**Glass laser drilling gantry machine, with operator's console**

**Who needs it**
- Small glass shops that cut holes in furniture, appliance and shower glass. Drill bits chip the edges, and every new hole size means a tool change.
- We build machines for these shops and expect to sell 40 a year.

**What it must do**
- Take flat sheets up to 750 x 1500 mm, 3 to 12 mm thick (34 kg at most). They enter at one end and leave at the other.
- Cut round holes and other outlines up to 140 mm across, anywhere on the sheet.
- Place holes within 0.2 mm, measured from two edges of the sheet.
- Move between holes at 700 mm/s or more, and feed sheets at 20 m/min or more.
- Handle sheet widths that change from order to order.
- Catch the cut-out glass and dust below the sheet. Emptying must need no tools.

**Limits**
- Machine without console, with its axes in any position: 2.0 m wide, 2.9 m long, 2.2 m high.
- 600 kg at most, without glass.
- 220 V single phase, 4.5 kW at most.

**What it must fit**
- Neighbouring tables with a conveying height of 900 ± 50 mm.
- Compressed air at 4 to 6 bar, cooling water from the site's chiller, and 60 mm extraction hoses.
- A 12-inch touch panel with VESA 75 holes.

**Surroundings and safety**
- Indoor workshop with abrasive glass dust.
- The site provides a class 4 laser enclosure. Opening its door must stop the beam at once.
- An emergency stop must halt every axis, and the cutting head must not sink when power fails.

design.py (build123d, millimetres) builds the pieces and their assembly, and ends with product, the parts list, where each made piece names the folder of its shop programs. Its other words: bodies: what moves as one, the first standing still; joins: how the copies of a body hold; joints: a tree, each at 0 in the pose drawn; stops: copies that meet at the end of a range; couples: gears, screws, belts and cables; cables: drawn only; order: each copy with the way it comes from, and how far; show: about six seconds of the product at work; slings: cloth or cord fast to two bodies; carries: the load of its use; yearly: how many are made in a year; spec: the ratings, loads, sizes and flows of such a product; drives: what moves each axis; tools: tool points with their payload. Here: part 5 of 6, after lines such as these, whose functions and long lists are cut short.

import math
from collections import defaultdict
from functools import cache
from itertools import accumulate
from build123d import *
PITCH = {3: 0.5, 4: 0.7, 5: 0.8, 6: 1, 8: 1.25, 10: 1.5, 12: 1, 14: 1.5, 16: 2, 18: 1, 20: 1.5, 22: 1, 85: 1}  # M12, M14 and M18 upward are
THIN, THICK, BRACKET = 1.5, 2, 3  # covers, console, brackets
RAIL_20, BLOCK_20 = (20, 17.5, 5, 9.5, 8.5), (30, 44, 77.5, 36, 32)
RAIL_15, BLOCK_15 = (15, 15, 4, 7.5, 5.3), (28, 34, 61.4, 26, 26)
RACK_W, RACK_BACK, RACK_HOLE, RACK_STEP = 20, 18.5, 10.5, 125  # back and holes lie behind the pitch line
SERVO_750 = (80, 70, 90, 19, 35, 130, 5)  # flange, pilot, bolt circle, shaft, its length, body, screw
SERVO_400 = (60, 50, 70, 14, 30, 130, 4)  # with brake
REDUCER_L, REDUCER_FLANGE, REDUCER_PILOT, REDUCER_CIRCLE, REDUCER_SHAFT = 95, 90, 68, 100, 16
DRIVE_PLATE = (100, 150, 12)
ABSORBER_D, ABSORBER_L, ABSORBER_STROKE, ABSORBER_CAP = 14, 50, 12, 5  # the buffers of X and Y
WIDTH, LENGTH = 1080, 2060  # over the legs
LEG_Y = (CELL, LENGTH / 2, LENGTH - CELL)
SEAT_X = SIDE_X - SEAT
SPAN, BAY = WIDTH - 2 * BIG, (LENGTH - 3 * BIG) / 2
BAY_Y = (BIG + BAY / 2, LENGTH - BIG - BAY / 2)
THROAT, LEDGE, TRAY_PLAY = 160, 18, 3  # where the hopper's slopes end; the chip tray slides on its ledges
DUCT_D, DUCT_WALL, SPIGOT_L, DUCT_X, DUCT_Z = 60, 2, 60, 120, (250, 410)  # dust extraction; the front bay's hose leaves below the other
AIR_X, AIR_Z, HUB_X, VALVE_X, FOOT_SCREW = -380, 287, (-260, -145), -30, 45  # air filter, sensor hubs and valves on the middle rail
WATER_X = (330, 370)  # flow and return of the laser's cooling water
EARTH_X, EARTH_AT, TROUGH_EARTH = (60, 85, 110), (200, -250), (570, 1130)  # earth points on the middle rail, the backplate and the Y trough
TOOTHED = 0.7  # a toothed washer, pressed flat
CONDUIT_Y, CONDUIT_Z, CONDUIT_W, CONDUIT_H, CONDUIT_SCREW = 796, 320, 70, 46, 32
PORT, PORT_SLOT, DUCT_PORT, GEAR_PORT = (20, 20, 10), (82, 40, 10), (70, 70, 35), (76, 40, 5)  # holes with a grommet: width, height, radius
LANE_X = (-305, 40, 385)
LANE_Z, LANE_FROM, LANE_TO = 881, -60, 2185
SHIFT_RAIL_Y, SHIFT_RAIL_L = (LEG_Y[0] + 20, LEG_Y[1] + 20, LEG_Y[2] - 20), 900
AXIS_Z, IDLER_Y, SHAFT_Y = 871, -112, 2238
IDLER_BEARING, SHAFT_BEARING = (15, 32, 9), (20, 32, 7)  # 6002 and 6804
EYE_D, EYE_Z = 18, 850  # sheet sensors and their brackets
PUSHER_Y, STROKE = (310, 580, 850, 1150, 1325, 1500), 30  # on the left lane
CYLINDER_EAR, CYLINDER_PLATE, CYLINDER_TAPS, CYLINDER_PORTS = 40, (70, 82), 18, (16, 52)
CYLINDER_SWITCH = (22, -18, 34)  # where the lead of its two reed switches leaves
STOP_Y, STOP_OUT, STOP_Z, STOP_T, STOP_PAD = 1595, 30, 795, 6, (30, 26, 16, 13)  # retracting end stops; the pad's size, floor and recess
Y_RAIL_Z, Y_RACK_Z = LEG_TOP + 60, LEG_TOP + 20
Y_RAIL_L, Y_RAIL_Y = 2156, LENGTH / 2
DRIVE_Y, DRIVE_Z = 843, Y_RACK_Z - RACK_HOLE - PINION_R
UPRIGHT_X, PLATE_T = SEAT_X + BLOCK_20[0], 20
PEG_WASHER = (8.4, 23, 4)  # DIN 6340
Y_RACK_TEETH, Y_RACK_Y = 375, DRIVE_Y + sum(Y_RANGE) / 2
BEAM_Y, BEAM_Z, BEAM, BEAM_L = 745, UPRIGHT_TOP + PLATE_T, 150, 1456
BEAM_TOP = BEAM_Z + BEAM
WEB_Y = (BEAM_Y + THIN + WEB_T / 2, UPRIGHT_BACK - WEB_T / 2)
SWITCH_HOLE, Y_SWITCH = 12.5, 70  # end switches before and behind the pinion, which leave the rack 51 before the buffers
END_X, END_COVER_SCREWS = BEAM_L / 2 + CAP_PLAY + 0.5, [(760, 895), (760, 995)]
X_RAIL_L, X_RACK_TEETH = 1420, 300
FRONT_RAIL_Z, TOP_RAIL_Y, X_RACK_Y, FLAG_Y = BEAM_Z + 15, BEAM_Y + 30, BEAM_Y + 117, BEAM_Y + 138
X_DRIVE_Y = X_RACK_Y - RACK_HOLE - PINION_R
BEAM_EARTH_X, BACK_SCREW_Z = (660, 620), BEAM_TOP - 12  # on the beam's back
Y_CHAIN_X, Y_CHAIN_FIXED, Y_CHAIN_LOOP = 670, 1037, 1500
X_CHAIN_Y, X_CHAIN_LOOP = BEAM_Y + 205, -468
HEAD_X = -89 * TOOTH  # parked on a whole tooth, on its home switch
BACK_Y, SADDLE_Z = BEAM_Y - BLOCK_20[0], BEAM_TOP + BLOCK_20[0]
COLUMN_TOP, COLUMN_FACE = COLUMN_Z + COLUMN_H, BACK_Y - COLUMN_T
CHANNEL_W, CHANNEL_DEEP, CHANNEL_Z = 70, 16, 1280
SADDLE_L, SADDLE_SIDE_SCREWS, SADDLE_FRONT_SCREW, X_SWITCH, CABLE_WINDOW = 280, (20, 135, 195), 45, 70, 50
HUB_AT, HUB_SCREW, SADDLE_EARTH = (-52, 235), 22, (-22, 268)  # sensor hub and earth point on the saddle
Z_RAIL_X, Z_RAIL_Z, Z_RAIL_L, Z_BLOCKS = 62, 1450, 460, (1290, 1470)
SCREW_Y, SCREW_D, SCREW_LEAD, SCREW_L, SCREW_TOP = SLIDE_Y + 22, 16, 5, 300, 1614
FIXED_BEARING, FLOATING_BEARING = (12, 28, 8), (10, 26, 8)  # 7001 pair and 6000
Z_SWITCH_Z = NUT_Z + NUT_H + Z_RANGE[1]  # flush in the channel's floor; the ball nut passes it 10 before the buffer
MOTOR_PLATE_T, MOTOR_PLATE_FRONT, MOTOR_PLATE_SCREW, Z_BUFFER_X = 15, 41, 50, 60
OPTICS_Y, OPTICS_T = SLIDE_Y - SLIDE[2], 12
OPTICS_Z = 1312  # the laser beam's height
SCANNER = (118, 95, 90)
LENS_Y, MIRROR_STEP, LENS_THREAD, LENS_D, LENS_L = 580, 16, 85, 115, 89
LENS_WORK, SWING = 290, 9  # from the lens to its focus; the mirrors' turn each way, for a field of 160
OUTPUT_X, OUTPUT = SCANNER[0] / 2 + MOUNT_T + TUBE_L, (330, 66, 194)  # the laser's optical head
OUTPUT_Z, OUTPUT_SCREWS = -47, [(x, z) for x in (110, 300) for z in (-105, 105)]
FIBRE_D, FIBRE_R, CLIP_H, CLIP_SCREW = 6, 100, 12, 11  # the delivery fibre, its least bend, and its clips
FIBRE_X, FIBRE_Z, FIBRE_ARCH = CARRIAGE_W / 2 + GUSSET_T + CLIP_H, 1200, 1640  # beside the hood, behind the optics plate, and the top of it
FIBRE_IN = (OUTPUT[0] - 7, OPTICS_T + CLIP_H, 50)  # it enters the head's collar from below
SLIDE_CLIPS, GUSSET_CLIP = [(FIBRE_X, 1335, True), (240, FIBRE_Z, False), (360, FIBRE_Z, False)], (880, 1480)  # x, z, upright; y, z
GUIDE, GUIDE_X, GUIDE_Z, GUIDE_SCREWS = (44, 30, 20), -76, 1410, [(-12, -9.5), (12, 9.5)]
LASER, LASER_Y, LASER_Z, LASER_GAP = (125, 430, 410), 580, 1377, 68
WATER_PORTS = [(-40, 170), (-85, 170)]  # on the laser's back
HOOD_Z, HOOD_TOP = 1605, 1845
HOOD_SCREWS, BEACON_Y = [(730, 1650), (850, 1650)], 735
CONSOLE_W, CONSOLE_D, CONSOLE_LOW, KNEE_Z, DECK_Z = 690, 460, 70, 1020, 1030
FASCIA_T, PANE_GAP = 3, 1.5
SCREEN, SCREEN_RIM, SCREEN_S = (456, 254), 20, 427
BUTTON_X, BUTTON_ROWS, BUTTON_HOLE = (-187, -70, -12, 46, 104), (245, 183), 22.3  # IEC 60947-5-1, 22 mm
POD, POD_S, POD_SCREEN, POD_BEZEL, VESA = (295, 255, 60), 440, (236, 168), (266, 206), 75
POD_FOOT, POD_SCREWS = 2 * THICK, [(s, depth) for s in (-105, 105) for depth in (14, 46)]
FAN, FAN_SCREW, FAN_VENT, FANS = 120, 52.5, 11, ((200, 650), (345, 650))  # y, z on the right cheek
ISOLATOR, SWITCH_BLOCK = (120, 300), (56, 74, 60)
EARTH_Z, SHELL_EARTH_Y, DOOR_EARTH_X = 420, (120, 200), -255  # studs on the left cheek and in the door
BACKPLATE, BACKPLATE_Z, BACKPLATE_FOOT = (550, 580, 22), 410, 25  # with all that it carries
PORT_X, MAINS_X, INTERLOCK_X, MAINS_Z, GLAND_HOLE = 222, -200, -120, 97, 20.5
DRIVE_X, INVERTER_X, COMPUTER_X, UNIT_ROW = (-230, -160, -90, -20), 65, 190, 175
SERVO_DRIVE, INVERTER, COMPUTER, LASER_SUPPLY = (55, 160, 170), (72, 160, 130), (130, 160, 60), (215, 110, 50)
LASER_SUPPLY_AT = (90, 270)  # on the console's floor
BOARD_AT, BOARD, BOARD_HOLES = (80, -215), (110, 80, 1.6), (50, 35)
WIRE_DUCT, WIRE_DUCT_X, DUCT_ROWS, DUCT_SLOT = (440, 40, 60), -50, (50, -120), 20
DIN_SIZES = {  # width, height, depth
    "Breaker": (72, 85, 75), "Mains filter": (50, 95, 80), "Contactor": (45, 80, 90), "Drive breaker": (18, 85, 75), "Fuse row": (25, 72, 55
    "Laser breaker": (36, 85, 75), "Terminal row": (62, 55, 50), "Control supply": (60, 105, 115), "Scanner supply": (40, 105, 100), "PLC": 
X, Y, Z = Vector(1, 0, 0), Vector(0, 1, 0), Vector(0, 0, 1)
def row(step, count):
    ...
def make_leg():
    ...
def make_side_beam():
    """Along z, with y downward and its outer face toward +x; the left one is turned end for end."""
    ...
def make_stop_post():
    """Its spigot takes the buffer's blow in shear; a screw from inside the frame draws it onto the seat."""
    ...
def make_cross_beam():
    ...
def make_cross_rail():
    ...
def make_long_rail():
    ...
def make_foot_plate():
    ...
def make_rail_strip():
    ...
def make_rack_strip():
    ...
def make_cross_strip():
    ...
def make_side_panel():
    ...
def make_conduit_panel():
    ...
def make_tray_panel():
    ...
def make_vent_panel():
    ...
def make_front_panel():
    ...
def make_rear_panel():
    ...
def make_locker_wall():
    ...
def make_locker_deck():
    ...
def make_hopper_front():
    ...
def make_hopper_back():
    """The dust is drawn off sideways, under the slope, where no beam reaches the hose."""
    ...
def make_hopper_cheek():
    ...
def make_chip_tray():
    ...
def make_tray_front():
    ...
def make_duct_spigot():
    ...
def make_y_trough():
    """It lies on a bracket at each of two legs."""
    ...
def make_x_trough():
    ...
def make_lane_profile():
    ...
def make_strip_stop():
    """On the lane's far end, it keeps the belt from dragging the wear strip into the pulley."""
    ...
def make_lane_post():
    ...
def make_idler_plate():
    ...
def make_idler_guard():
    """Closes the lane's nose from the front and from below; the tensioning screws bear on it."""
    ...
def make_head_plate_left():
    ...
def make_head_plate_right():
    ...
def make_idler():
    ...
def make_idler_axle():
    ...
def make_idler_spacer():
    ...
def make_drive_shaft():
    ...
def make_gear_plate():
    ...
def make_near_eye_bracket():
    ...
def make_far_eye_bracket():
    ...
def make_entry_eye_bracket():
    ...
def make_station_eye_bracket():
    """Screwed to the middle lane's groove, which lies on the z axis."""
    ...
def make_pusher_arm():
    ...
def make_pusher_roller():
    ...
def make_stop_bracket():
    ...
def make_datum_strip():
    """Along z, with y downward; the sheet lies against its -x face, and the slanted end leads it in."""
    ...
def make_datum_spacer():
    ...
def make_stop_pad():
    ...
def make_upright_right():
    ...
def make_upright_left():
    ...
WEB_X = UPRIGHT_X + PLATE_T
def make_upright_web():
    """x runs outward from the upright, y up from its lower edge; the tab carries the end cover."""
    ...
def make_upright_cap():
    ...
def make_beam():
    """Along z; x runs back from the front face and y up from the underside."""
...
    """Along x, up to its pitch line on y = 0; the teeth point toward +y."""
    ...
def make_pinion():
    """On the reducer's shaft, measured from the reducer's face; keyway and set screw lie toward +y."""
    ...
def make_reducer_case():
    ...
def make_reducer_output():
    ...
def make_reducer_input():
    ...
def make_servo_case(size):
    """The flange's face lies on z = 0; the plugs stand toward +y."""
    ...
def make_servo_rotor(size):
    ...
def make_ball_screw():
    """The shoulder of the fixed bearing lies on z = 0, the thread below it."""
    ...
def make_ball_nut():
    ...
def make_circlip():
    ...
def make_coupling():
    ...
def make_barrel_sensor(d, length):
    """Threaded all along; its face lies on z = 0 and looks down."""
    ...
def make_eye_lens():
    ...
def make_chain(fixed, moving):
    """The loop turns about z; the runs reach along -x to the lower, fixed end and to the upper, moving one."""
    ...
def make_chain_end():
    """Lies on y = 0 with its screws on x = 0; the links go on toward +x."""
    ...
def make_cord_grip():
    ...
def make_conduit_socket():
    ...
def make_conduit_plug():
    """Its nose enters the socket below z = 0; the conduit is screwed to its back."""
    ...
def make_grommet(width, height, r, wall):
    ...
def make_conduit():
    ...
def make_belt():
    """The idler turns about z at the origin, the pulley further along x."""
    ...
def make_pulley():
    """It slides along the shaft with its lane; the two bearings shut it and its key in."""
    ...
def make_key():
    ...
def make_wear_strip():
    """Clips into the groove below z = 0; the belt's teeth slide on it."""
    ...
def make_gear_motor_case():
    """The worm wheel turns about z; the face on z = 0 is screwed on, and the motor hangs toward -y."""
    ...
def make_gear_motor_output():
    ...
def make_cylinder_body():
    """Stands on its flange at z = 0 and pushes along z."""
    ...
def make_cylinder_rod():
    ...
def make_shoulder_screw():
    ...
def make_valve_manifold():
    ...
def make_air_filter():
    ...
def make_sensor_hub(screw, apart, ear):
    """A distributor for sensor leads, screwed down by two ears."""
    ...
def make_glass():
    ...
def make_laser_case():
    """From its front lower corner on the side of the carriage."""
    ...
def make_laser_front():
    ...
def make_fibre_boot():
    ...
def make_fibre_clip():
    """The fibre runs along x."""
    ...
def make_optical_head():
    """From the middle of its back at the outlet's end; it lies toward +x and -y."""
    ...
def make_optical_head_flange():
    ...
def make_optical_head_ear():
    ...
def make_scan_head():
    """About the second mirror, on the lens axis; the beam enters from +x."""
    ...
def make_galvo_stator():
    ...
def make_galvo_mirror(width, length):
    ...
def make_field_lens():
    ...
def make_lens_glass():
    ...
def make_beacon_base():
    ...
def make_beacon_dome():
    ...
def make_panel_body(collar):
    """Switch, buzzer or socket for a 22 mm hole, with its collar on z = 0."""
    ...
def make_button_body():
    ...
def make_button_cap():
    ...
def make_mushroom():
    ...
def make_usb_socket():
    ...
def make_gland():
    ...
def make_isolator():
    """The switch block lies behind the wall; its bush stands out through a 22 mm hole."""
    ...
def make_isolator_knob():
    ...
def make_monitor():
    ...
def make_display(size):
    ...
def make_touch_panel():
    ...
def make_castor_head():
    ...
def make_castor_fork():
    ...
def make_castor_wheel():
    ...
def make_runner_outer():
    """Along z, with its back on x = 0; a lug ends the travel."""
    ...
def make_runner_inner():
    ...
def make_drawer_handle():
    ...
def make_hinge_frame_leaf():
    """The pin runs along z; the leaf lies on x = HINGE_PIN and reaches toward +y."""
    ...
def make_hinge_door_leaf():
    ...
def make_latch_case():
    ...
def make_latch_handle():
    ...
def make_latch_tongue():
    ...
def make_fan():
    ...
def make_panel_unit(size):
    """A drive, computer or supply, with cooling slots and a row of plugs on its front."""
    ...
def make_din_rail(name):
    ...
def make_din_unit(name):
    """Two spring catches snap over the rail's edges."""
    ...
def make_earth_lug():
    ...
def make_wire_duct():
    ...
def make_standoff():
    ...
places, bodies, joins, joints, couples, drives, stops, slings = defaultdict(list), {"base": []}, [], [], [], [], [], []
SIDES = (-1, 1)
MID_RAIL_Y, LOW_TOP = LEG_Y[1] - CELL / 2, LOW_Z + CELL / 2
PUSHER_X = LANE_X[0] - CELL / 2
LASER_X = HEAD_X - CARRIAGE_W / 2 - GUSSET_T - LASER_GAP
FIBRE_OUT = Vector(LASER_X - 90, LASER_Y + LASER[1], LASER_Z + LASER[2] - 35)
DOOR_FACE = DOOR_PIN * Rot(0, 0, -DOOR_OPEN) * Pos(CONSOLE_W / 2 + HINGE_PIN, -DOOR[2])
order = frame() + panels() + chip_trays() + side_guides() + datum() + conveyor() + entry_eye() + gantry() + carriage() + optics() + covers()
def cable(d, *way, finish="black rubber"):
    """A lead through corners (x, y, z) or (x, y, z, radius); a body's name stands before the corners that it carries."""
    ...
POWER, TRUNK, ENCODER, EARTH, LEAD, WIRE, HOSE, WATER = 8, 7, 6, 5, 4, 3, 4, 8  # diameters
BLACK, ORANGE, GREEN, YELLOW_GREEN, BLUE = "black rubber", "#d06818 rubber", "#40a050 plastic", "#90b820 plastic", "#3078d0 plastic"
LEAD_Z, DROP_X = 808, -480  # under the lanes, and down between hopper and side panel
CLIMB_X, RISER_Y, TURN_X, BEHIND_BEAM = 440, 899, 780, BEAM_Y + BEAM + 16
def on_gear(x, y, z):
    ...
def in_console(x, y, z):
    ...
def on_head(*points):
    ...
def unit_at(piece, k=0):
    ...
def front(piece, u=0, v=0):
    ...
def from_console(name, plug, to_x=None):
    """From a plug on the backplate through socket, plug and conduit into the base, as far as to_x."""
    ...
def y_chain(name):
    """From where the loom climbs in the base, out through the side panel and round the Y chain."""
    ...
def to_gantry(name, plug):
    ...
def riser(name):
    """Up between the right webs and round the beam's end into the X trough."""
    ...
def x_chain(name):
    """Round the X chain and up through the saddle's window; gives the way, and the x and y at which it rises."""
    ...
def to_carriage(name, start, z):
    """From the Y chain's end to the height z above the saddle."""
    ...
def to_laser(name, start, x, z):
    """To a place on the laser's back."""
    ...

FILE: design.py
def motor_cables():
    """A power cable and an encoder cable to each servo motor."""
    y_plug_x, y_plug_z = WEB_X + DRIVE_PLATE[2] + REDUCER_L + 105, DRIVE_Z + SERVO_750[0] / 2 + 14
    x_plug_z, z_plug_z = SADDLE_Z + PLATE_T + DRIVE_PLATE[2] + REDUCER_L + 105, COLUMN_TOP + MOTOR_PLATE_T + 105

    def to_z_motor(name, plug, z):
        return to_carriage(name, to_gantry(name, plug), 1720) + on_head((74, 850, z), (74, SCREW_Y, z), (SERVO_400[0] / 2 + 14, SCREW_Y, z))

    found = [cable(ENCODER, *to_z_motor("brake", front("Terminal row", -24, 14), z_plug_z))]
    for kind, d, u, finish in (("motor", POWER, 10, ORANGE), ("encoder", ENCODER, -10, GREEN)):
        plugs, x, lane_y = [(drive + u, UNIT_ROW - 50, SERVO_DRIVE[2]) for drive in DRIVE_X], y_plug_x + u, BEAM_Y + BEAM + 9
        left, right = to_gantry(f"Y left {kind}", plugs[0]) + riser(f"Y left {kind}"), to_gantry(f"Y right {kind}", plugs[1]) + riser(f"Y right {kind}")[:1]
        z = X_TROUGH_Z + 13 + u / 2
        left += [(640, BEHIND_BEAM, z + 20), (520, lane_y, z), (-x, lane_y, z), (-x, lane_y, 1000), (-x, DRIVE_Y, 920), (-x, DRIVE_Y, y_plug_z)]
        right += [(*right[-1][:2], 925 + u), (x, DRIVE_Y, 925 + u), (x, DRIVE_Y, y_plug_z)]
        across = to_carriage(f"X {kind}", to_gantry(f"X {kind}", plugs[2]), 1500)
        across += on_head((0, X_CHAIN_Y, x_plug_z + u), (0, X_DRIVE_Y + SERVO_750[0] / 2 + 14, x_plug_z + u))
        found += [cable(d, *way, finish=finish) for way in (left, right, across, to_z_motor(f"Z {kind}", plugs[3], z_plug_z - u))]
    box, y = (-SPAN / 2 - 14, SHAFT_Y + 80, AXIS_Z - 140), CONDUIT_Y + 78
    belts = from_console("belt motor", (INVERTER_X, UNIT_ROW - 50, INVERTER[2]), -495)
    belts += [(-495, y, belts[-1][2]), (-495, y, 788), (-440, y, 788), (-440, box[1], 788), (-440, *box[1:]), box]
    return found + [cable(POWER, *belts, finish=ORANGE)]


def head_cables():
    hub_x, hub_y, hub_z = HUB_AT[0], BACK_Y + HUB_AT[1], SADDLE_Z + PLATE_T + 22
    gap, card = LASER_X - HEAD_X + LASER_GAP / 2, lambda u: (COMPUTER_X + u, UNIT_ROW - 58, COMPUTER[2])
    found = [cable(TRUNK, *to_carriage("carriage hub", to_gantry("carriage hub", front("Terminal row", -12, 14)), 1450), *on_head((hub_x, hub_y, 1450), (hub_x, hub_y, hub_z)))]
    for name, plug, u in (("scanner data", card(-15), 0), ("scanner supply", front("Scanner supply"), 6.8)):
        groove, z = OPTICS_Y - 3.4 - u, 1490 + u
        way = to_carriage(name, to_gantry(name, plug), z) + on_head((gap, 985, z), (gap, 820 + u, z), (gap, 820 + u, 1700 + u, 90 + u))  # an arch between laser and hood takes up the Z travel
        way += ["slide", *on_head((gap, groove, 1700 + u, 90 + u), (gap, groove, GUIDE_Z), (-20 - u, groove, GUIDE_Z), (-20 - u, LENS_Y, GUIDE_Z), (-20 - u, LENS_Y, OPTICS_Z + SCANNER[2] / 2))]
        found += [cable(TRUNK, *way)]
    for name, d, plug, *socket in (("laser control", POWER, card(30), -85, 35), ("laser plus", TRUNK, front("Laser breaker", -9, 12), -25, 48), ("laser minus", TRUNK, front("Laser breaker", 9, 12), -45, 60)):
        found += [cable(d, *to_laser(name, to_gantry(name, plug), *socket))]
    tip, collar = FIBRE_OUT + Y * 100, Vector(OUTPUT_X, OPTICS_Y - OPTICS_T, OPTICS_Z + OUTPUT_Z) + Vector(FIBRE_IN)
    (clip_y, clip_z), rear = GUSSET_CLIP, tip.Y + FIBRE_R + 5
    low, arch = clip_z - FIBRE_R - 10, (clip_y - collar.Y) / 2
    fibre = ["carriage", tip, (tip.X, rear, tip.Z, FIBRE_R), *on_head((FIBRE_X, rear, low, FIBRE_R), (FIBRE_X, clip_y, low, FIBRE_R), (FIBRE_X, clip_y, FIBRE_ARCH, arch)), "slide"]
    fibre += on_head((FIBRE_X, collar.Y, FIBRE_ARCH, arch), (FIBRE_X, collar.Y, FIBRE_Z, FIBRE_R), (collar.X, collar.Y, FIBRE_Z, FIBRE_R), collar)  # between its clips the arch rolls as Z moves
    leads = [on_head((s * X_SWITCH, FLAG_Y, BEAM_TOP + 68), (s * X_SWITCH, FLAG_Y, 1435), (hub_x + 9 * s, hub_y - 9, 1435), (hub_x + 9 * s, hub_y - 9, hub_z)) for s in SIDES]
    switch_y = COLUMN_FACE + CHANNEL_DEEP + 60
    for start, turn, s in (([(0, switch_y, Z_SWITCH_Z), (0, switch_y + 15, Z_SWITCH_Z)], 1700, -1), ([(0, BEACON_Y, HOOD_TOP)], 1790, 1)):
        leads += [on_head(*start, (*start[-1][:2], turn), (hub_x + 9 * s, hub_y + 9, turn), (hub_x + 9 * s, hub_y + 9, hub_z))]
    return found + [cable(FIBRE_D, *fibre, finish="#f0e860 plastic"), *[cable(LEAD, "carriage", *way) for way in leads]]


def on_cylinder(place, *point):
    return tuple((place * Pos(*point)).position)


def base_cables():
    hub_z, beyond = LOW_TOP + 22, STOP_Y + 100  # leads cross the table beyond the end stops, out of the laser's reach
    socket = lambda k: (HUB_X[k // 9] - 30 + 15 * (k % 9 // 2), MID_RAIL_Y - 10 + 20 * (k % 9 % 2))
    to_hub = lambda k, z: [(*socket(k), z), (*socket(k), hub_z)]
    starts = []
    for x, y, z in (face.position for face in places["Sheet sensor"]):
        way = [(x, y, z - 60), (x, y, LEAD_Z)]
        starts += [(way + [(LANE_X[1], y + 20, LEAD_Z)], beyond) if 0 < y < LENGTH else (way, -80 if y < 0 else 2360)]
    for place in places["Cylinder body"]:
        x, y, z = CYLINDER_SWITCH
        start, out = on_cylinder(place, x, y, z), on_cylinder(place, x, y - 20, z)
        starts += [([start, (*start[:2], LEAD_Z)], None) if start[0] < PUSHER_X else ([start, out, (out[0], out[1] + 60, LEAD_Z)], beyond)]
    leads = []
    for k, (way, gather) in enumerate(starts):
        run, turn, low, (x, y, _) = -375 - 4 * k, 885 + 4 * k, 345 + 5 * k, way[-1]
        way += [(run, y, LEAD_Z)] if gather is None else [(x, gather + 4 * k, LEAD_Z), (run, gather + 4 * k, LEAD_Z)]
        leads += [[*way, (run, turn, LEAD_Z), (DROP_X, turn, LEAD_Z), (DROP_X, turn, low), *to_hub(k, low)]]
    leads += [[(AIR_X, MID_RAIL_Y, LOW_TOP + 150), (AIR_X, MID_RAIL_Y, LOW_TOP + 240), *to_hub(15, LOW_TOP + 240)]]  # pressure switch
    for k, s in enumerate(SIDES, 1):
        foot, *way, (x, _, z) = y_chain(f"Y switch {k}")
        y, switch_z = DRIVE_Y + s * Y_SWITCH, Y_RACK_Z + 3
        leads += [[*to_hub(15 + k, 360)[::-1], (*foot[:2], 360), *way, (x, y, z), (x, y, switch_z), (SEAT_X + RACK_W + 62, y, switch_z)]]
    for name, s in (("pusher valve", -1), ("stop valve", 1)):
        x = VALVE_X + 15 * s
        way = from_console(name, (BOARD_AT[0] + 15 * s, BOARD_AT[1] - 32, 22), x)
        leads += [[*way, (x, MID_RAIL_Y + 50, way[-1][2]), (x, MID_RAIL_Y + 50, LOW_TOP + 72)]]
    trunks = [[*from_console(f"base hub {k}", front("PLC", 20 * k - 60, -12), x), (x, 900, hub_z - 8), (x, MID_RAIL_Y - 15, hub_z - 8)] for k, x in enumerate(HUB_X, 1)]
    return [*[cable(LEAD, *way) for way in leads], *[cable(TRUNK, *way) for way in trunks]]


def earth_leads():
    lug_z, lug_y, back = LOW_TOP + 4.5, MID_RAIL_Y - 22, BEAM_Y + BEAM + 4.5
    base = from_console("base earth", front("Terminal row", 20), EARTH_X[0]) + [(EARTH_X[0], lug_y - 48, lug_z), (EARTH_X[0], lug_y, lug_z)]

    def from_lug(name, x):
        foot, *way = y_chain(name)
        return [(x, lug_y, lug_z), (x, lug_y - 25, lug_z), (x, lug_y - 25, 345), (*foot[:2], 345)], way

    start, (turn, *_) = from_lug("trough earth", EARTH_X[1])
    x, y, z = TROUGH_EARTH[0], TROUGH_EARTH[1] - 22, Y_TROUGH_Z + BRACKET + 4.5
    trough_lead = [*start, turn, (x, *turn[1:3]), (x, y - 40, z), (x, y, z)]
    start, way = from_lug("gantry earth", EARTH_X[2])
    *up, (x, y, _, _), _ = riser("gantry earth")
    gantry_lead = [*start, *way, *up, (x, y, 1150), (x, y - 22, 1195), (x, y - 22, BACK_SCREW_Z - 25), (END_X + 5, back, BACK_SCREW_Z), (BEAM_EARTH_X[0] + 22, back, BACK_SCREW_Z)]
    way, (x, y) = x_chain("gantry earth")
    lug_x, z = SADDLE_EARTH[0], SADDLE_Z + PLATE_T + 4.5
    saddle = ["gantry", (BEAM_EARTH_X[1], back, BACK_SCREW_Z - 22), (BEAM_EARTH_X[1], back, BACK_SCREW_Z - 42), *way]
    saddle += on_head((x, y, z + 40), (lug_x, y - 5, z + 40), (lug_x, y - 5, z), (lug_x, BACK_Y + SADDLE_EARTH[1] - 22, z))
    return [cable(EARTH, *way, finish=YELLOW_GREEN) for way in (base, trough_lead, gantry_lead, saddle)]


def hoses():
    lines, feeds = [], []
    for k, port in enumerate(CYLINDER_PORTS):
        x, under, z, run = PUSHER_X - port, LANE_Z - 15, 826 + 12 * k, PUSHER_X - CYLINDER_PORTS[1]
        for near, far in zip(PUSHER_Y, PUSHER_Y[1:]):  # from tee to tee, outside the sheet's edge
            way = [(x, near + 2, z), *[(run, y, z) for y in (near + 2, far - 2) if x != run], (x, far - 2, z)]
            lines += [[(x, near + 2, under), *way, (x, far - 2, under)]]
        feeds += [[(x, PUSHER_Y[2], under), (x, PUSHER_Y[2], 772 + 6 * k), (DROP_X - 15 + 6 * k, PUSHER_Y[2], 772 + 6 * k)]]
    for place in (place for place in places["Cylinder body"] if place.position.X > PUSHER_X):
        for port in CYLINDER_PORTS:
            (x, y, z), beyond = on_cylinder(place, 0, -25 - port / 2, port), STOP_Y + 50 + 6 * len(feeds)  # beyond the stops, out of the laser's reach
            feeds += [[on_cylinder(place, 0, -15, port), (x, y, z), (x, y, 776), (x, beyond, 776), (DROP_X, beyond, 776)]]
    for k, way in enumerate(feeds):
        z, x, y = 520 + 5 * k, VALVE_X + (-15 if k < 2 else 15) + 5 * (-1) ** k, MID_RAIL_Y - 25 + 12 * (k // 2)
        lines += [[*way, (*way[-1][:2], z), *[(DROP_X, LEG_Y[1] + 80, z)] * (k >= 2), (x, y, z), (x, y, LOW_TOP + 60)]]
    supply = [[(AIR_X, LENGTH + 30, AIR_Z), (AIR_X, MID_RAIL_Y + 24, AIR_Z)],
              [(AIR_X + 24, MID_RAIL_Y, AIR_Z), (VALVE_X - 150, MID_RAIL_Y, AIR_Z), (VALVE_X - 70, MID_RAIL_Y, LOW_TOP + 42), (VALVE_X - 26, MID_RAIL_Y, LOW_TOP + 42)]]
    water = []
    for k, (x, (u, z)) in enumerate(zip(WATER_X, WATER_PORTS), 1):  # from the site's chiller and back to it
        foot, *way = y_chain(f"water {k}")
        low = AIR_Z + 12 - 12 * k
        *way, port = to_laser(f"water {k}", [(x, LENGTH + 30, AIR_Z), (x, 1350, AIR_Z), (foot[0], 1150, low), (*foot[:2], low), *way], u, z)
        water += [cable(WATER, *way, Vector(port) + Y * 14, finish=BLUE)]
    (low, high), (first, second) = DUCT_Z, [y + THROAT / 2 + SPIGOT_L for y in BAY_Y]  # their clips on the spigots aren't drawn
    dust = [[(DUCT_X, first, high), (DUCT_X, LEG_Y[1] + 100, high), (DUCT_X, LEG_Y[1] + 330, low), (DUCT_X, LENGTH + 30, low)], [(DUCT_X, second, high), (DUCT_X, LENGTH + 30, high)]]
    return [cable(HOSE, *way, finish=BLUE) for way in lines] + [cable(12, *way, finish=BLUE) for way in supply] + water + [cable(DUCT_D, *way, finish="grey plastic") for way in dust]


def duct_wires():
    """Live and neutral are a wire each: 4 mm2 as far as the last breaker or fuse, 1.5 mm2 behind it."""
    units = {name: (*unit_at(name), size[1]) for name, size in DIN_SIZES.items()} | {name: (*about, size[1]) for name, about, size in PANEL_UNITS}
    units |= {f"{name} {k + 1}": (*unit_at(name, k), DIN_SIZES[name][1]) for name, count in (("Contactor", 2), ("Drive breaker", len(DRIVE_X))) for k in range(count)}
    units |= {f"Drive {k}": (x, UNIT_ROW, SERVO_DRIVE[1]) for k, x in enumerate(DRIVE_X, 1)} | {"Board": (*BOARD_AT, BOARD[1] - 4)}
    slots, axes = [WIRE_DUCT_X + x for x in row(DUCT_SLOT, WIRE_DUCT[0] // DUCT_SLOT)], range(1, len(DRIVE_X) + 1)

    def terminal(unit, duct):
        """On the unit's edge toward the duct, in line with one of its slots."""
        x, y, height = units[unit]
        return min(slots, key=lambda slot: abs(slot - x)), y + math.copysign(height / 2, duct - y)

    heavy, light, signal = (lambda *link: [(LEAD, link, BLACK)] * 2), (lambda *link: [(WIRE, link, BLACK)] * 2), (lambda *link: [(WIRE, link, BLACK)])
    earth = lambda *names: [(LEAD, ("Terminal row", name), YELLOW_GREEN) for name in names]
    upper = [earth("Mains filter", *[f"Drive {k}" for k in axes], "Inverter"),
             light("Terminal row", "Computer"), signal("Terminal row", "Drive 4"), heavy("Contactor 2", "Fuse row"), light("Fuse row", "Inverter"),
             heavy("Breaker", "Mains filter"), heavy("Mains filter", "Contactor 1"), heavy("Contactor 1", "Contactor 2"), heavy("Contactor 2", "Drive breaker 1"),
             *[light(f"Drive breaker {k}", f"Drive {k}") for k in axes], *[signal("Safety relay", name) for name in (*[f"Drive {k}" for k in axes], "Inverter")]]
    lower = [*[signal(name, "Board") for name in ("Safety relay", "PLC", "Terminal row")], light("Control supply", "Terminal row"), signal("Safety relay", "Terminal row"), signal("PLC", "Terminal row"),
             earth("Control supply", "Scanner supply"),
             heavy("Mains filter", "Fuse row"), light("Fuse row", "Control supply"), light("Fuse row", "Scanner supply"), light("Control supply", "Safety relay"), light("Control supply", "PLC"),
             *[signal("Safety relay", name) for name in ("Contactor 1", "Contactor 2", "PLC")]]
    wires = []
    for duct, links in zip(DUCT_ROWS, (upper, lower)):
        for k, (d, link, finish) in enumerate(sum(links, [])):
            (first, last), y, z = [terminal(unit, duct) for unit in link], duct + 4.5 * (k % 4 - 1.5), 14 + 4.5 * (k // 4)
            way = [first, last] if first[0] == last[0] else [first, (first[0], y), (last[0], y), last]
            wires += [cable(d, *[on_gear(*point, z) for point in way], finish=finish)]
    return wires

def console_cables():
    over = lambda first, last, layer: [on_gear(*first), on_gear(*first[:2], layer), on_gear(*last[:2], layer), on_gear(*last)]
    bus = [(x, UNIT_ROW - 15, SERVO_DRIVE[2]) for x in DRIVE_X] + [(COMPUTER_X - 40, UNIT_ROW - 15, COMPUTER[2])]
    links = [((x0 + 8, *rest0), (x1 - 8, *rest1), 186) for (x0, *rest0), (x1, *rest1) in zip(bus, bus[1:])]
    links += [(front("PLC", 20, -12), (COMPUTER_X - 48, UNIT_ROW - 58, COMPUTER[2]), 160), (front("PLC", 40, -12), (INVERTER_X, UNIT_ROW - 25, INVERTER[2]), 166)]
    wires = duct_wires() + [cable(LEAD, *over(*link), finish=GREEN) for link in links]
    wires += [cable(LEAD, *over(front("Safety relay", 16, 0), (COMPUTER_X + 30, UNIT_ROW - 64, COMPUTER[2]), 148))]  # the laser's interlock, into the plug of its control cable
    for d, (u, v, depth) in ((TRUNK, front("Fuse row")), (TRUNK, front("Laser breaker", -9, -12)), (TRUNK, front("Laser breaker", 9, -12))):  # the laser supply's mains, plus and minus
        y = LASER_SUPPLY_AT[1] - 20
        wires += [cable(d, on_gear(u, v, depth), in_console(u, y, BACKPLATE_Z + v), in_console(u, y, CONSOLE_LOW + BRACKET + LASER_SUPPLY[2]))]
    inputs = [front("PLC", u, 12) for u in row(10, 9)]
    sources = [front("Safety relay", -12, 12), *inputs[:5], front("Safety relay", 12, 12), *inputs[5:], *[(COMPUTER_X + u, UNIT_ROW - 15, COMPUTER[2]) for u in row(12, 5)]]  # the first blue button resets the relay
    sources += [front("Terminal row", u, 14) for u in (20, 28)]
    monitor, touch = [(260, SCREEN_S, 45), (268, SCREEN_S + 20, 45)], [(280, POD_S, POD[2] / 2), (288, POD_S - 4.5, POD[2] / 2)]  # data and 24 V for each
    targets = [(x, s, 38 - FASCIA_T) for x, s in BUTTONS] + [monitor[0], touch[0], monitor[1], touch[1]]
    for k, ((u, v, depth), (x, s, deep)) in enumerate(zip(sources, targets)):
        layer, run = 305 + 5 * k, 86 if s > BUTTON_ROWS[1] else 66
        way = [on_gear(u, v, depth), on_gear(u, v, layer), on_gear(x, 340, layer), *[in_console(x, y, z) for y, z in ((300 + run, 750), (300 + run, 880 + run), on_desk(-20, run), on_desk(s, run))]]
        if targets[k] in monitor:
            way += [in_console(SCREEN[0] / 2 - 40, *on_desk(s, run)), in_console(SCREEN[0] / 2 - 40, *on_desk(s, deep))]
        elif targets[k] in touch:
            way += [in_console(x, *on_desk(s, deep)), in_console(CONSOLE_W / 2 + (POD[0] - POD_SCREEN[0]) / 2 - 4, *on_desk(s, deep))]
        else:
            way += [in_console(x, *on_desk(s, deep))]
        wires += [cable(LEAD, *way)]
    for k, (y, z) in enumerate(FANS):
        u, v, depth = front("Terminal row", 4 + 8 * k, 14)
        x = INSIDE_W / 2 - 19
        wires += [cable(WIRE, on_gear(u, v, depth), on_gear(u, v, 130 + 8 * k), in_console(x, y, 480), in_console(x, y, z - FAN / 2))]
    u, v, depth = front("Safety relay", 0, -14)
    wires += [cable(LEAD, in_console(INTERLOCK_X, CONSOLE_D - 38, MAINS_Z), in_console(INTERLOCK_X, 265, MAINS_Z), in_console(u, 265, BACKPLATE_Z + v), on_gear(u, v, depth))]
    switch, (y, z), half = INSIDE_W / 2 - SWITCH_BLOCK[2] / 2, ISOLATOR, SWITCH_BLOCK[1] / 2
    cord = [in_console(*point) for point in ((200, 640, 6), (-80, 640, 6), (MAINS_X, 600, MAINS_Z), (MAINS_X, y, MAINS_Z), (switch, y, MAINS_Z), (switch, y, z - half))]

    def from_isolator(side, u, v, depth):
        return [in_console(switch, y + side, z + half), in_console(switch, y + side, BACKPLATE_Z + v), in_console(u, y + side, BACKPLATE_Z + v), on_gear(u, v, depth)]

    lug = lambda y, z=EARTH_Z - 22: in_console(5 - INSIDE_W / 2, y, z)
    in_door = lambda z: tuple((DOOR_FACE * Pos(DOOR_EARTH_X, THICK + 5, z)).position)
    to_plate, to_shell = front("Terminal row", -4, -14), front("Terminal row", -16, -20)
    earths = [from_isolator(16, *front("Terminal row", 6, -6)),
              [on_gear(*to_plate), on_gear(*to_plate[:2], 110), on_gear(EARTH_AT[0], EARTH_AT[1] - 60, 110), on_gear(EARTH_AT[0], EARTH_AT[1] - 60, 5), on_gear(EARTH_AT[0], EARTH_AT[1] - 22, 5)],
              [on_gear(*to_shell), in_console(to_shell[0], SHELL_EARTH_Y[1], BACKPLATE_Z + to_shell[1]), lug(SHELL_EARTH_Y[1], 340), lug(SHELL_EARTH_Y[1])],
              [lug(SHELL_EARTH_Y[0]), lug(SHELL_EARTH_Y[0], 200), in_console(DOOR_EARTH_X, 60, 170), "door", in_door(200), in_door(EARTH_Z - 22)]]  # the door's hangs in a slack loop
    return wires + [cable(12, *cord), cable(10, *from_isolator(-10, *front("Breaker"))), *[cable(LEAD, *way, finish=YELLOW_GREEN) for way in earths]]


# Rails
#   220 V 25 A, in 4 mm2: mains cord, gland, isolator, breaker with residual current trip, filter. From there through a fuse each to the 24 V and 15 V supplies, and
#     through both contactors to a C10 breaker for each servo drive and a fuse each for the inverter and the laser supply; behind these in 1.5 mm2.
#   24 V 10 A: control supply; computer, PLC, safety relay, monitor, touch panel, fans and sensors; through the safety relay the interface board, with brake, valves and beacon.
#   48 V 20 A: laser supply, 20 A breaker, a core of 6 mm2 each way to the laser source; 15 A lose 0.8 V over their 8 m.
#   +-15 V 5 A: scanner supply; a cable of 3 x 1.5 mm2 to both galvanometers of the scan head.
#   Earth, in 4 mm2: from the cord to the terminal row; on to the masked studs of backplate, console shell and door, and to the base's middle rail; from there to the
#     Y trough and through the chains to beam and saddle, on toothed washers. Filter, servo drives, inverter and the 24 V and 15 V supplies each have a wire
#     from the terminal row, the laser supply a core in its mains lead. Each motor cable has its earth core and an earthed screen.
# Motors, each with an orange cable of 4 x 0.75 mm2 (4.2 A, 13 A at peak, from drives of 17 A peak); each servo motor also with a green encoder cable
#   Y left: servo drive 1, conduit, Y chain, X trough.    Y right: servo drive 2, conduit, Y chain.
#   X: servo drive 3, conduit, both chains.    Z: servo drive 4, the same way; its 24 V brake has a cable of its own from the interface board, by way of the terminal row.
#     From the Z end switch upward, its drive limits the motor to 0.25 N m.
#   Conveyor: inverter, conduit, under the left side beam.    Mirrors: drivers in the scan head, on a screened data cable straight from the computer's card.
# Sensors and outputs
#   Seven sheet sensors, the reed switches of eight cylinders, two Y end switches and the air's pressure switch: two base hubs, a trunk cable each to the PLC.
#     The laser fires only with a sheet at the end stops, the stops up and the pushers out of their rest.
#   Two X end switches, the Z end switch and the beacon: carriage hub, its trunk cable through both chains to the terminal row.
#   The laser's gate, data and its flow and temperature alarm: a screened control cable straight from the computer's card. Its interlock cores pass the card by:
#     from the cable's plug a lead takes both channels to the safety relay's instant contacts.
#   Pusher valve and end stop valve: interface board, a lead each.    Buttons and buzzer: PLC; the four other mushrooms are cycle stops.    Fans: terminal row.
#   Monitor and touch panel: each a data lead from the computer and a 24 V lead from the terminal row.
#   Emergency stop and interlock socket: in series on both channels of the safety relay. At once it opens the laser's interlock and orders a quick stop from all
#     four drives and the inverter (35 ms and 14 mm for the gantry); 0.2 s later it takes their torque off, closes the Z brake and drops both contactors.
#     It starts again only on its reset button, and only if both contactors' mirror contacts have closed.
#   The beam path is open, so the machine must stand in the site's class 4 enclosure, whose door switch plugs into that socket.
# Water: flow and return of the site's chiller enter by the rear panel and run through both chains to the laser source, which sheds 580 W.
cables = motor_cables() + head_cables() + base_cables() + earth_leads() + hoses() + console_cables()


def copies(piece, shape):
    return [place * shape for place in places[piece]]


if __name__ == "__main__":
    assembly = Compound(children=[
        *copies("Side beam", make_side_beam()),  # Side beam
        *copies("Leg", make_leg()),  # Leg
        *copies("Cross beam", make_cross_beam()),  # Cross beam
        *copies("Cross strip", make_cross_strip()),  # Cross strip
        *copies("Slot nut M6", make_slot_nut()),  # Slot nut M6
        *copies("Lane rail", make_rail(RAIL_20, SHIFT_RAIL_L)),  # Lane rail
        *copies("Guide block 20", make_guide_block(RAIL_20, BLOCK_20)),  # Guide block 20
        *copies("Rail clamp", make_rail_clamp()),  # Rail clamp
        *copies("Rail bellows", make_rail_bellows()),  # Rail bellows
        *copies("Corner bracket", make_corner_bracket()),  # Corner bracket
        *copies("Small corner bracket", make_small_corner_bracket()),  # Small corner bracket
        *copies("Panel block", make_panel_block()),  # Panel block
        *copies("Hopper back", make_hopper_back()),  # Hopper back
        *copies("Hopper front", make_hopper_front()),  # Hopper front
        *copies("Hopper cheek", make_hopper_cheek()),  # Hopper cheek
        *copies("Chip tray", make_chip_tray()),  # Chip tray
        *copies("Tray front", make_tray_front()),  # Tray front
        *copies("Duct spigot", make_duct_spigot()),  # Duct spigot
        *copies("Cross rail", make_cross_rail()),  # Cross rail
        *copies("Long rail", make_long_rail()),  # Long rail
        *copies("Foot plate", make_foot_plate()),  # Foot plate
        *copies("Levelling foot", make_levelling_foot()),  # Levelling foot
        *copies("Nut M16", make_nut(16, 24, 14.8)),  # Nut M16
        *copies("Air filter", make_air_filter()),  # Air filter
        *copies("Base sensor hub", make_sensor_hub(6, FOOT_SCREW, 10)),  # Base sensor hub
        *copies("Valve manifold", make_valve_manifold()),  # Valve manifold
        *copies("Earth lug", make_earth_lug()),  # Earth lug
        *copies("Toothed washer M6", make_ring(6.4, 11, TOOTHED)),  # Toothed washer M6
        *copies("Toothed washer M5", make_ring(5.3, 10, TOOTHED)),  # Toothed washer M5
        *copies("Conduit panel", make_conduit_panel()),  # Conduit panel
        *copies("Side panel", make_side_panel()),  # Side panel
        *copies("Front panel", make_front_panel()),  # Front panel
        *copies("Locker wall", make_locker_wall()),  # Locker wall
        *copies("Locker deck", make_locker_deck()),  # Locker deck
        *copies("Rear panel", make_rear_panel()),  # Rear panel
        *copies("Hose grommet", make_grommet(*PORT, THIN)),  # Hose grommet
        *copies("Duct grommet", make_grommet(*DUCT_PORT, THIN)),  # Duct grommet
        *copies("Vent panel", make_vent_panel()),  # Vent panel
        *copies("Tray panel", make_tray_panel()),  # Tray panel
        *copies("Slot grommet", make_grommet(*PORT_SLOT, THIN)),  # Slot grommet
        *copies("Rail strip", make_rail_strip()),  # Rail strip
        *copies("Rack strip", make_rack_strip()),  # Rack strip
        *copies("Y rail", make_rail(RAIL_20, Y_RAIL_L)),  # Y rail
        *copies("Y rack", make_rack(Y_RACK_TEETH)),  # Y rack
        *copies("Stop post", make_stop_post()),  # Stop post
        *copies("Thick washer M8", make_ring(*PEG_WASHER)),  # Thick washer M8
        *copies("Y buffer", make_shock_absorber()),  # Y buffer
        *copies("Buffer nut", make_nut(ABSORBER_D, 17, 6)),  # Buffer nut
        *copies("Cylinder body", make_cylinder_body()),  # Cylinder body
        *copies("Cylinder rod", make_cylinder_rod()),  # Cylinder rod
        *copies("Pusher arm", make_pusher_arm()),  # Pusher arm
        *copies("Pusher roller", make_pusher_roller()),  # Pusher roller
        *copies("Shoulder screw", make_shoulder_screw()),  # Shoulder screw
        *copies("Gear motor case", make_gear_motor_case()),  # Gear motor case
        *copies("Gear motor output", make_gear_motor_output()),  # Gear motor output
        *copies("Gear plate", make_gear_plate()),  # Gear plate
        *copies("Lane profile", make_lane_profile()),  # Lane profile
        *copies("Wear strip", make_wear_strip()),  # Wear strip
        *copies("Strip stop", make_strip_stop()),  # Strip stop
        *copies("Idler", make_idler()),  # Idler
        *copies("Idler axle", make_idler_axle()),  # Idler axle
        *copies("Idler bearing outer ring", make_outer_ring(IDLER_BEARING)),  # Idler bearing outer ring
        *copies("Idler bearing inner ring", make_inner_ring(IDLER_BEARING)),  # Idler bearing inner ring
        *copies("Idler spacer", make_idler_spacer()),  # Idler spacer
        *copies("Pulley", make_pulley()),  # Pulley
        *copies("Key", make_key()),  # Key
        *copies("Belt", make_belt()),  # Belt
        *copies("Head plate left", make_head_plate_left()),  # Head plate left
        *copies("Shaft bearing outer ring", make_outer_ring(SHAFT_BEARING)),  # Shaft bearing outer ring
        *copies("Shaft bearing inner ring", make_inner_ring(SHAFT_BEARING)),  # Shaft bearing inner ring
        *copies("Idler plate", make_idler_plate()),  # Idler plate
        *copies("Head plate right", make_head_plate_right()),  # Head plate right
        *copies("Idler guard", make_idler_guard()),  # Idler guard
        *copies("Near eye bracket", make_near_eye_bracket()),  # Near eye bracket
        *copies("Sheet sensor", make_barrel_sensor(EYE_D, 55)),  # Sheet sensor
        *copies("Sheet sensor lens", make_eye_lens()),  # Sheet sensor lens
        *copies("Sensor nut", make_nut(18, 24, 4)),  # Sensor nut
        *copies("Far eye bracket", make_far_eye_bracket()),  # Far eye bracket
        *copies("Station eye bracket", make_station_eye_bracket()),  # Station eye bracket
        *copies("Entry eye bracket", make_entry_eye_bracket()),  # Entry eye bracket
        *copies("Stop bracket", make_stop_bracket()),  # Stop bracket
        *copies("Stop pad", make_stop_pad()),  # Stop pad
        *copies("Lane post", make_lane_post()),  # Lane post
        *copies("Datum spacer", make_datum_spacer()),  # Datum spacer
        *copies("Datum strip", make_datum_strip()),  # Datum strip
        *copies("Washer M6", make_ring(6.4, 12, 1.6)),  # Washer M6
        *copies("Drive shaft", make_drive_shaft()),  # Drive shaft
        *copies("Upright left", make_upright_left()),  # Upright left
        *copies("Upright web", make_upright_web()),  # Upright web
        *copies("Upright cap", make_upright_cap()),  # Upright cap
        *copies("Dowel", make_dowel()),  # Dowel
        *copies("Upright right", make_upright_right()),  # Upright right
        *copies("Switch nut", make_nut(12, 17, 4)),  # Switch nut
        *copies("End switch", make_barrel_sensor(12, 55)),  # End switch
        *copies("Beam", make_beam()),  # Beam
        *copies("X rail", make_rail(RAIL_20, X_RAIL_L)),  # X rail
        *copies("Reducer output", make_reducer_output()),  # Reducer output
        *copies("Reducer input", make_reducer_input()),  # Reducer input
        *copies("Pinion", make_pinion()),  # Pinion
        *copies("Servo 750 stator", make_servo_case(SERVO_750)),  # Servo 750 stator
        *copies("Servo 750 rotor", make_servo_rotor(SERVO_750)),  # Servo 750 rotor
        *copies("Reducer case", make_reducer_case()),  # Reducer case
        *copies("Drive plate", make_drive_plate()),  # Drive plate
        *copies("Washer M8", make_ring(8.4, 16, 1.6)),  # Washer M8
        *copies("X rack", make_rack(X_RACK_TEETH)),  # X rack
        *copies("X buffer", make_shock_absorber()),  # X buffer
        *copies("X stop", make_x_stop()),  # X stop
        *copies("X flag", make_x_flag()),  # X flag
        *copies("X trough", make_x_trough()),  # X trough
        *copies("Chain end", make_chain_end()),  # Chain end
        *copies("X chain", make_chain(-X_CHAIN_LOOP, HEAD_X - X_CHAIN_LOOP)),  # X chain
        *copies("Lock nut M5", make_lock_nut(5, 8, 4.7, 6.2)),  # Lock nut M5
        *copies("Carriage saddle", make_carriage_saddle()),  # Carriage saddle
        *copies("Carriage column", make_carriage_column()),  # Carriage column
        *copies("Carriage sensor hub", make_sensor_hub(4, HUB_SCREW, 4)),  # Carriage sensor hub
        *copies("Carriage gusset", make_carriage_gusset()),  # Carriage gusset
        *copies("Z rail", make_rail(RAIL_15, Z_RAIL_L)),  # Z rail
        *copies("Guide block 15", make_guide_block(RAIL_15, BLOCK_15)),  # Guide block 15
        *copies("Ball screw", make_ball_screw()),  # Ball screw
        *copies("Ball nut", make_ball_nut()),  # Ball nut
        *copies("Fixed housing", make_fixed_housing()),  # Fixed housing
        *copies("Fixed bearing outer ring", make_outer_ring(FIXED_BEARING)),  # Fixed bearing outer ring
        *copies("Fixed bearing inner ring", make_inner_ring(FIXED_BEARING)),  # Fixed bearing inner ring
        *copies("Bearing cap", make_bearing_cap()),  # Bearing cap
        *copies("Nut housing", make_nut_housing()),  # Nut housing
        *copies("Z ring buffer", make_ring(17, 36, 10)),  # Z ring buffer
        *copies("Coupling", make_coupling()),  # Coupling
        *copies("Bearing spacer", make_bearing_spacer()),  # Bearing spacer
        *copies("Bearing nut", make_nut(12, 19, 8)),  # Bearing nut
        *copies("Floating bearing outer ring", make_outer_ring(FLOATING_BEARING)),  # Floating bearing outer ring
        *copies("Floating bearing inner ring", make_inner_ring(FLOATING_BEARING)),  # Floating bearing inner ring
        *copies("Floating housing", make_floating_housing()),  # Floating housing
        *copies("Circlip", make_circlip()),  # Circlip
        *copies("Z buffer", make_stud_buffer(15, 15, 4, 10)),  # Z buffer
        *copies("Servo 400 stator", make_servo_case(SERVO_400)),  # Servo 400 stator
        *copies("Servo 400 rotor", make_servo_rotor(SERVO_400)),  # Servo 400 rotor
        *copies("Motor plate", make_motor_plate()),  # Motor plate
        *copies("Slide plate", make_slide_plate()),  # Slide plate
        *copies("Cable guide", make_cable_guide()),  # Cable guide
        *copies("Fibre clip", make_fibre_clip()),  # Fibre clip
        *copies("Optics plate", make_optics_plate()),  # Optics plate
        *copies("Scanner mount", make_scanner_mount()),  # Scanner mount
        *copies("Scan head", make_scan_head()),  # Scan head
        *copies("Galvo stator", make_galvo_stator()),  # Galvo stator
        *copies("First mirror", make_galvo_mirror(14, 18)),  # First mirror
        *copies("Second mirror", make_galvo_mirror(16, 28)),  # Second mirror
        *copies("Field lens", make_field_lens()),  # Field lens
        *copies("Field lens glass", make_lens_glass()),  # Field lens glass
        *copies("Beam tube", make_beam_tube()),  # Beam tube
        *copies("Optical head", make_optical_head()),  # Optical head
        *copies("Optical head flange", make_optical_head_flange()),  # Optical head flange
        *copies("Optical head ear", make_optical_head_ear()),  # Optical head ear
        *copies("Hood wall", make_hood_wall()),  # Hood wall
        *copies("Hood cheek", make_hood_cheek()),  # Hood cheek
        *copies("Beacon base", make_beacon_base()),  # Beacon base
        *copies("Beacon dome", make_beacon_dome()),  # Beacon dome
        *copies("Ring nut M22", make_nut(22, 27, 5)),  # Ring nut M22
        *copies("Laser source", make_laser_case()),  # Laser source
        *copies("Laser front", make_laser_front()),  # Laser front
        *copies("Fibre boot", make_fibre_boot()),  # Fibre boot
        *copies("Laser spacer", make_laser_spacer()),  # Laser spacer
        *copies("Y trough", make_y_trough()),  # Y trough
        *copies("Lock nut M6", make_lock_nut(6, 10, 5.2, 7)),  # Lock nut M6
        *copies("Y chain", make_chain(Y_CHAIN_LOOP - Y_CHAIN_FIXED, Y_CHAIN_LOOP - WEB_Y[1])),  # Y chain
        *copies("Nose angle", make_nose_angle()),  # Nose angle
        *copies("Nose wall", make_nose_wall()),  # Nose wall
        *copies("Nose inner cheek", make_nose_inner_cheek()),  # Nose inner cheek
        *copies("Nose outer cheek", make_nose_outer_cheek()),  # Nose outer cheek
        *copies("End cover wall", make_end_cover_wall()),  # End cover wall
        *copies("End cover cheek", make_end_cover_cheek()),  # End cover cheek
        *copies("Cover insert", make_cover_insert()),  # Cover insert
        *copies("Insert tape", make_insert_tape()),  # Insert tape
        *copies("Console front", make_console_front()),  # Console front
        *copies("Console rear", make_console_rear()),  # Console rear
        *copies("Console floor", make_console_floor()),  # Console floor
        *copies("Console cheek left", make_console_cheek_left()),  # Console cheek left
        *copies("Console cheek right", make_console_cheek_right()),  # Console cheek right
        *copies("Runner channel", make_runner_channel()),  # Runner channel
        *copies("Clinch nut M4", make_clinch_nut(4)),  # Clinch nut M4
        *copies("Earth stud", make_earth_stud()),  # Earth stud
        *copies("Clinch nut M5", make_clinch_nut(5)),  # Clinch nut M5
        *copies("Castor head", make_castor_head()),  # Castor head
        *copies("Castor fork", make_castor_fork()),  # Castor fork
        *copies("Castor wheel", make_castor_wheel()),  # Castor wheel
        *copies("Lock nut M10", make_lock_nut(10, 16, 8.4, 11.4)),  # Lock nut M10
        *copies("Fan", make_fan()),  # Fan
        *copies("Mains gland", make_gland()),  # Mains gland
        *copies("Gland nut", make_nut(20, 26, 5)),  # Gland nut
        *copies("Interlock socket", make_panel_body(6)),  # Interlock socket
        *copies("Cord grip", make_cord_grip()),  # Cord grip
        *copies("Conduit socket", make_conduit_socket()),  # Conduit socket
        *copies("Conduit plug", make_conduit_plug()),  # Conduit plug
        *copies("Backplate", make_backplate()),  # Backplate
        *copies("Clinch nut M3", make_clinch_nut(3)),  # Clinch nut M3
        *copies("Gear grommet", make_grommet(*GEAR_PORT, THICK)),  # Gear grommet
        *copies("Servo drive", make_panel_unit(SERVO_DRIVE)),  # Servo drive
        *copies("Inverter", make_panel_unit(INVERTER)),  # Inverter
        *copies("Computer", make_panel_unit(COMPUTER)),  # Computer
        *copies("Laser supply", make_panel_unit(LASER_SUPPLY)),  # Laser supply
        *copies("Top-hat rail", make_din_rail("Top-hat rail")),  # Top-hat rail
        *copies("Short top-hat rail", make_din_rail("Short top-hat rail")),  # Short top-hat rail
        *copies("Wire duct", make_wire_duct()),  # Wire duct
        *copies("Breaker", make_din_unit("Breaker")),  # Breaker
        *copies("Mains filter", make_din_unit("Mains filter")),  # Mains filter
        *copies("Fuse row", make_din_unit("Fuse row")),  # Fuse row
        *copies("Contactor", make_din_unit("Contactor")),  # Contactor
        *copies("Drive breaker", make_din_unit("Drive breaker")),  # Drive breaker
        *copies("Laser breaker", make_din_unit("Laser breaker")),  # Laser breaker
        *copies("Safety relay", make_din_unit("Safety relay")),  # Safety relay
        *copies("Control supply", make_din_unit("Control supply")),  # Control supply
        *copies("Scanner supply", make_din_unit("Scanner supply")),  # Scanner supply
        *copies("PLC", make_din_unit("PLC")),  # PLC
        *copies("Terminal row", make_din_unit("Terminal row")),  # Terminal row
        *copies("Standoff", make_standoff()),  # Standoff
        *copies("Interface board", make_interface_board()),  # Interface board
        *copies("Isolator", make_isolator()),  # Isolator
        *copies("Isolator knob", make_isolator_knob()),  # Isolator knob
        *copies("Fascia", make_fascia()),  # Fascia
        *copies("Monitor", make_monitor()),  # Monitor
        *copies("Monitor display", make_display(SCREEN)),  # Monitor display
        *copies("Touch panel", make_touch_panel()),  # Touch panel
        *copies("Touch panel display", make_display(POD_SCREEN)),  # Touch panel display
        *copies("Nut M4", make_nut(4, 7, 3.2)),  # Nut M4
        *copies("Emergency stop", make_button_body()),  # Emergency stop
        *copies("Emergency stop head", make_mushroom()),  # Emergency stop head
        *copies("Stop button", make_button_body()),  # Stop button
        *copies("Stop button head", make_mushroom()),  # Stop button head
        *copies("Start button", make_button_body()),  # Start button
        *copies("Start button cap", make_button_cap()),  # Start button cap
        *copies("Push button", make_button_body()),  # Push button
        *copies("Push button cap", make_button_cap()),  # Push button cap
        *copies("Buzzer", make_panel_body(4)),  # Buzzer
        *copies("USB socket", make_usb_socket()),  # USB socket
        *copies("Pod shell", make_pod_shell()),  # Pod shell
        *copies("Pod foot", make_pod_foot()),  # Pod foot
        *copies("Cable grommet", make_grommet(*PORT, THICK + POD_FOOT)),  # Cable grommet
        *copies("Pod back", make_pod_back()),  # Pod back
        *copies("Hatch", make_hatch()),  # Hatch
        *copies("Runner", make_runner_outer()),  # Runner
        *copies("Runner inner rail", make_runner_inner()),  # Runner inner rail
        *copies("Drawer front", make_drawer_front()),  # Drawer front
        *copies("Keyboard tray", make_keyboard_tray()),  # Keyboard tray
        *copies("Drawer handle", make_drawer_handle()),  # Drawer handle
        *copies("Door", make_door()),  # Door
        *copies("Latch", make_latch_case()),  # Latch
        *copies("Latch handle", make_latch_handle()),  # Latch handle
        *copies("Latch tongue", make_latch_tongue()),  # Latch tongue
        *copies("Hinge", make_hinge_frame_leaf()),  # Hinge
        *copies("Hinge door leaf", make_hinge_door_leaf()),  # Hinge door leaf
        *copies("Conduit", make_conduit()),  # Conduit
        *copies("Glass sheet", make_glass()),  # Glass sheet
        *copies("Button screw M4x6", make_button_screw(4, 6)),  # Button screw M4x6
        *copies("Button screw M4x8", make_button_screw(4, 8)),  # Button screw M4x8
        *copies("Button screw M4x10", make_button_screw(4, 10)),  # Button screw M4x10
        *copies("Button screw M5x8", make_button_screw(5, 8)),  # Button screw M5x8
        *copies("Button screw M5x10", make_button_screw(5, 10)),  # Button screw M5x10
        *copies("Button screw M5x16", make_button_screw(5, 16)),  # Button screw M5x16
        *copies("Button screw M6x12", make_button_screw(6, 12)),  # Button screw M6x12
        *copies("Button screw M8x25", make_button_screw(8, 25)),  # Button screw M8x25
        *copies("Screw M3x6", make_screw(3, 6)),  # Screw M3x6
        *copies("Screw M4x12", make_screw(4, 12)),  # Screw M4x12
        *copies("Screw M4x16", make_screw(4, 16)),  # Screw M4x16
        *copies("Screw M4x20", make_screw(4, 20)),  # Screw M4x20
        *copies("Screw M4x30", make_screw(4, 30)),  # Screw M4x30
        *copies("Screw M5x12", make_screw(5, 12)),  # Screw M5x12
        *copies("Screw M5x16", make_screw(5, 16)),  # Screw M5x16
        *copies("Screw M5x18", make_screw(5, 18)),  # Screw M5x18
        *copies("Screw M5x20", make_screw(5, 20)),  # Screw M5x20
        *copies("Screw M5x25", make_screw(5, 25)),  # Screw M5x25
        *copies("Screw M5x30", make_screw(5, 30)),  # Screw M5x30
        *copies("Screw M5x60", make_screw(5, 60)),  # Screw M5x60
        *copies("Screw M6x16", make_screw(6, 16)),  # Screw M6x16
        *copies("Screw M6x20", make_screw(6, 20)),  # Screw M6x20
        *copies("Screw M6x25", make_screw(6, 25)),  # Screw M6x25
        *copies("Screw M6x45", make_screw(6, 45)),  # Screw M6x45
        *copies("Screw M8x20", make_screw(8, 20)),  # Screw M8x20
        *copies("Screw M8x25", make_screw(8, 25)),  # Screw M8x25
        *copies("Screw M8x30", make_screw(8, 30)),  # Screw M8x30
        *copies("Screw M8x35", make_screw(8, 35)),  # Screw M8x35
        *copies("Set screw M5x6", make_set_screw(5, 6)),  # Set screw M5x6
        *copies("Set screw M5x12", make_set_screw(5, 12)),  # Set screw M5x12
    ])

# ================================================================ materials and catalogue entries
PROFILE, BEAM_ALLOY = ("aluminium 6063-T6", "#ece8ec anodised aluminium"), ("aluminium 6063-T6", "#9c949c anodised aluminium")
BRIGHT_PLATE, GREY_PLATE, DARK_PLATE = (("aluminium 6061-T6", f"{colour} anodised aluminium") for colour in ("#eeeaee", "#a09ca0", "#55505a"))
PANEL, LIGHT_SHEET, GREY_SHEET, DARK_SHEET, WHITE_SHEET, PLUM_SHEET = (("steel DC01", f"{colour} paint") for colour in ("#4c7096", "#d8d6d8", "#a5a1a4", "#7a727a", "#f2eef2", "#5a4c5a"))
LIGHT_STEEL, PLATED, OILED = (("mild steel S235", finish) for finish in ("#d8d6d8 paint", "zinc steel", "bright steel"))
SHAFT, GROUND, MATT_SHEET, BLACK_SHEET = ("steel C45", "blackened steel"), ("steel C45", "ground steel"), ("steel DC01", "grey steel"), ("aluminium 5052-H32", "#232323 paint")
ACETAL, WHITE_ACETAL, BLUE_ACRYLIC, LAMINATE = ("acetal (POM)", "#3030c0 plastic"), ("acetal (POM)", "#f4f2f4 plastic"), ("acrylic", "#485ce0 plastic"), ("FR4", "green")


def made(stock, *names):
    return {name: {"folder": name.lower().replace(" ", "_"), "material": stock[0], "finish": stock[1]} for name in names}


def bought(name, material, finish, grams, threads=(), **more):
    return {"bought": name, "material": material, "finish": finish, "grams": grams, **({"threads": list(threads)} if threads else {}), **more}


def threads(size, depth, points=((0, 0, 0),), out=Z, male=False):
    """Threads that run from the points against out."""
    return [{"male": male, "d": size, "pitch": PITCH[size], "from": list(Vector(p)), "to": list(Vector(p) - out * depth)} for p in points]


def rings(piece, name):
    return {f"{piece} {ring} ring": {"bought": name} for ring in ("outer", "inner")}


def two_part(name, body, cap, colour):
    return {body: bought(name, "stainless steel", "chrome", 35, threads(22, 18, male=True)), cap: bought(name, "PC", f"{colour} plastic", 10)}


STANDARD = {"Screw": "ISO4762", "Button screw": "ISO7380", "Set screw": "ISO4026"}
RACK_SET = "rack and pinion set, module 1.5, hardened, pinion of 24 teeth"
REDUCER = "planetary reducer 5:1, flange 90, keyed shaft 16, 5 arcmin"
MOTOR_750 = "AC servo motor 750 W 220 V 4.2 A, 2.39 N m, 3000 rpm, absolute encoder"
MOTOR_400 = "AC servo motor 400 W 220 V 2.8 A, 1.27 N m, 3000 rpm, 24 V brake, absolute encoder"
BALL_SCREW = "ball screw and nut 16 x 5, thread 300 long, C5"
GEAR_MOTOR = "worm gear motor 200 W 220 V, 15:1, hollow shaft 20"
CYLINDER = f"guided air cylinder 20 x {STROKE} with foot flange, throttles and two reed switches 24 V"
ABSORBER = f"hydraulic shock absorber M{ABSORBER_D} x 1.5, stroke {ABSORBER_STROKE}, 30 J"  # at 800 mm/s the gantry brings 27 J to each of its two, the carriage 21 J
CONNECTOR = "keyed modular heavy-duty connector with screw locking, 40 A, 16 A and screened data modules"
DRAG_CHAIN = "drag chain 40 x 80, radius 62.5, with end brackets"
SCAN_HEAD = "scan head with two galvanometer servo motors, 12 mm aperture, 1064 nm, 15 V 5 A"
FIELD_LENS = f"quartz F-theta lens 254 mm, working distance {LENS_WORK}, M85 x 1"
LASER_SOURCE = "pulsed MOPA fibre laser 140 W, 1064 nm, 48 V 15 A, water-cooled, with flow and temperature interlock, armoured delivery fibre and optical head"
SHEET_SENSOR = "photoelectric sensor M18 for clear glass, 24 V"
BEACON = "LED beacon 24 V 3 W, green"
MONITOR, TOUCH_PANEL = "panel monitor 21 inch, 24 V 25 W", "touch panel 12 inch, 24 V 12 W"
CASTOR, RUNNER = "swivel castor 50 x 18, stem M10 x 15, brake, 40 kg", "drawer runner 35 x 300, 230 travel"
HINGE, LATCH = "cabinet hinge 80 x 46", "quarter-turn cabinet latch with key lock, handle and friction spring"

pieces = {
    **made(PROFILE, "Leg", "Side beam", "Cross beam", "Cross rail", "Long rail", "Lane profile", "Lane post", "Nose angle"),
    **made(BEAM_ALLOY, "Beam"),
    **made(PLATED, "Foot plate", "Strip stop", "X flag"),
    **made(OILED, "Rail strip", "Rack strip", "Cross strip"),
    **made(PANEL, "Side panel", "Conduit panel", "Vent panel", "Tray panel", "Tray front", "Front panel", "Rear panel", "Locker wall", "Locker deck"),
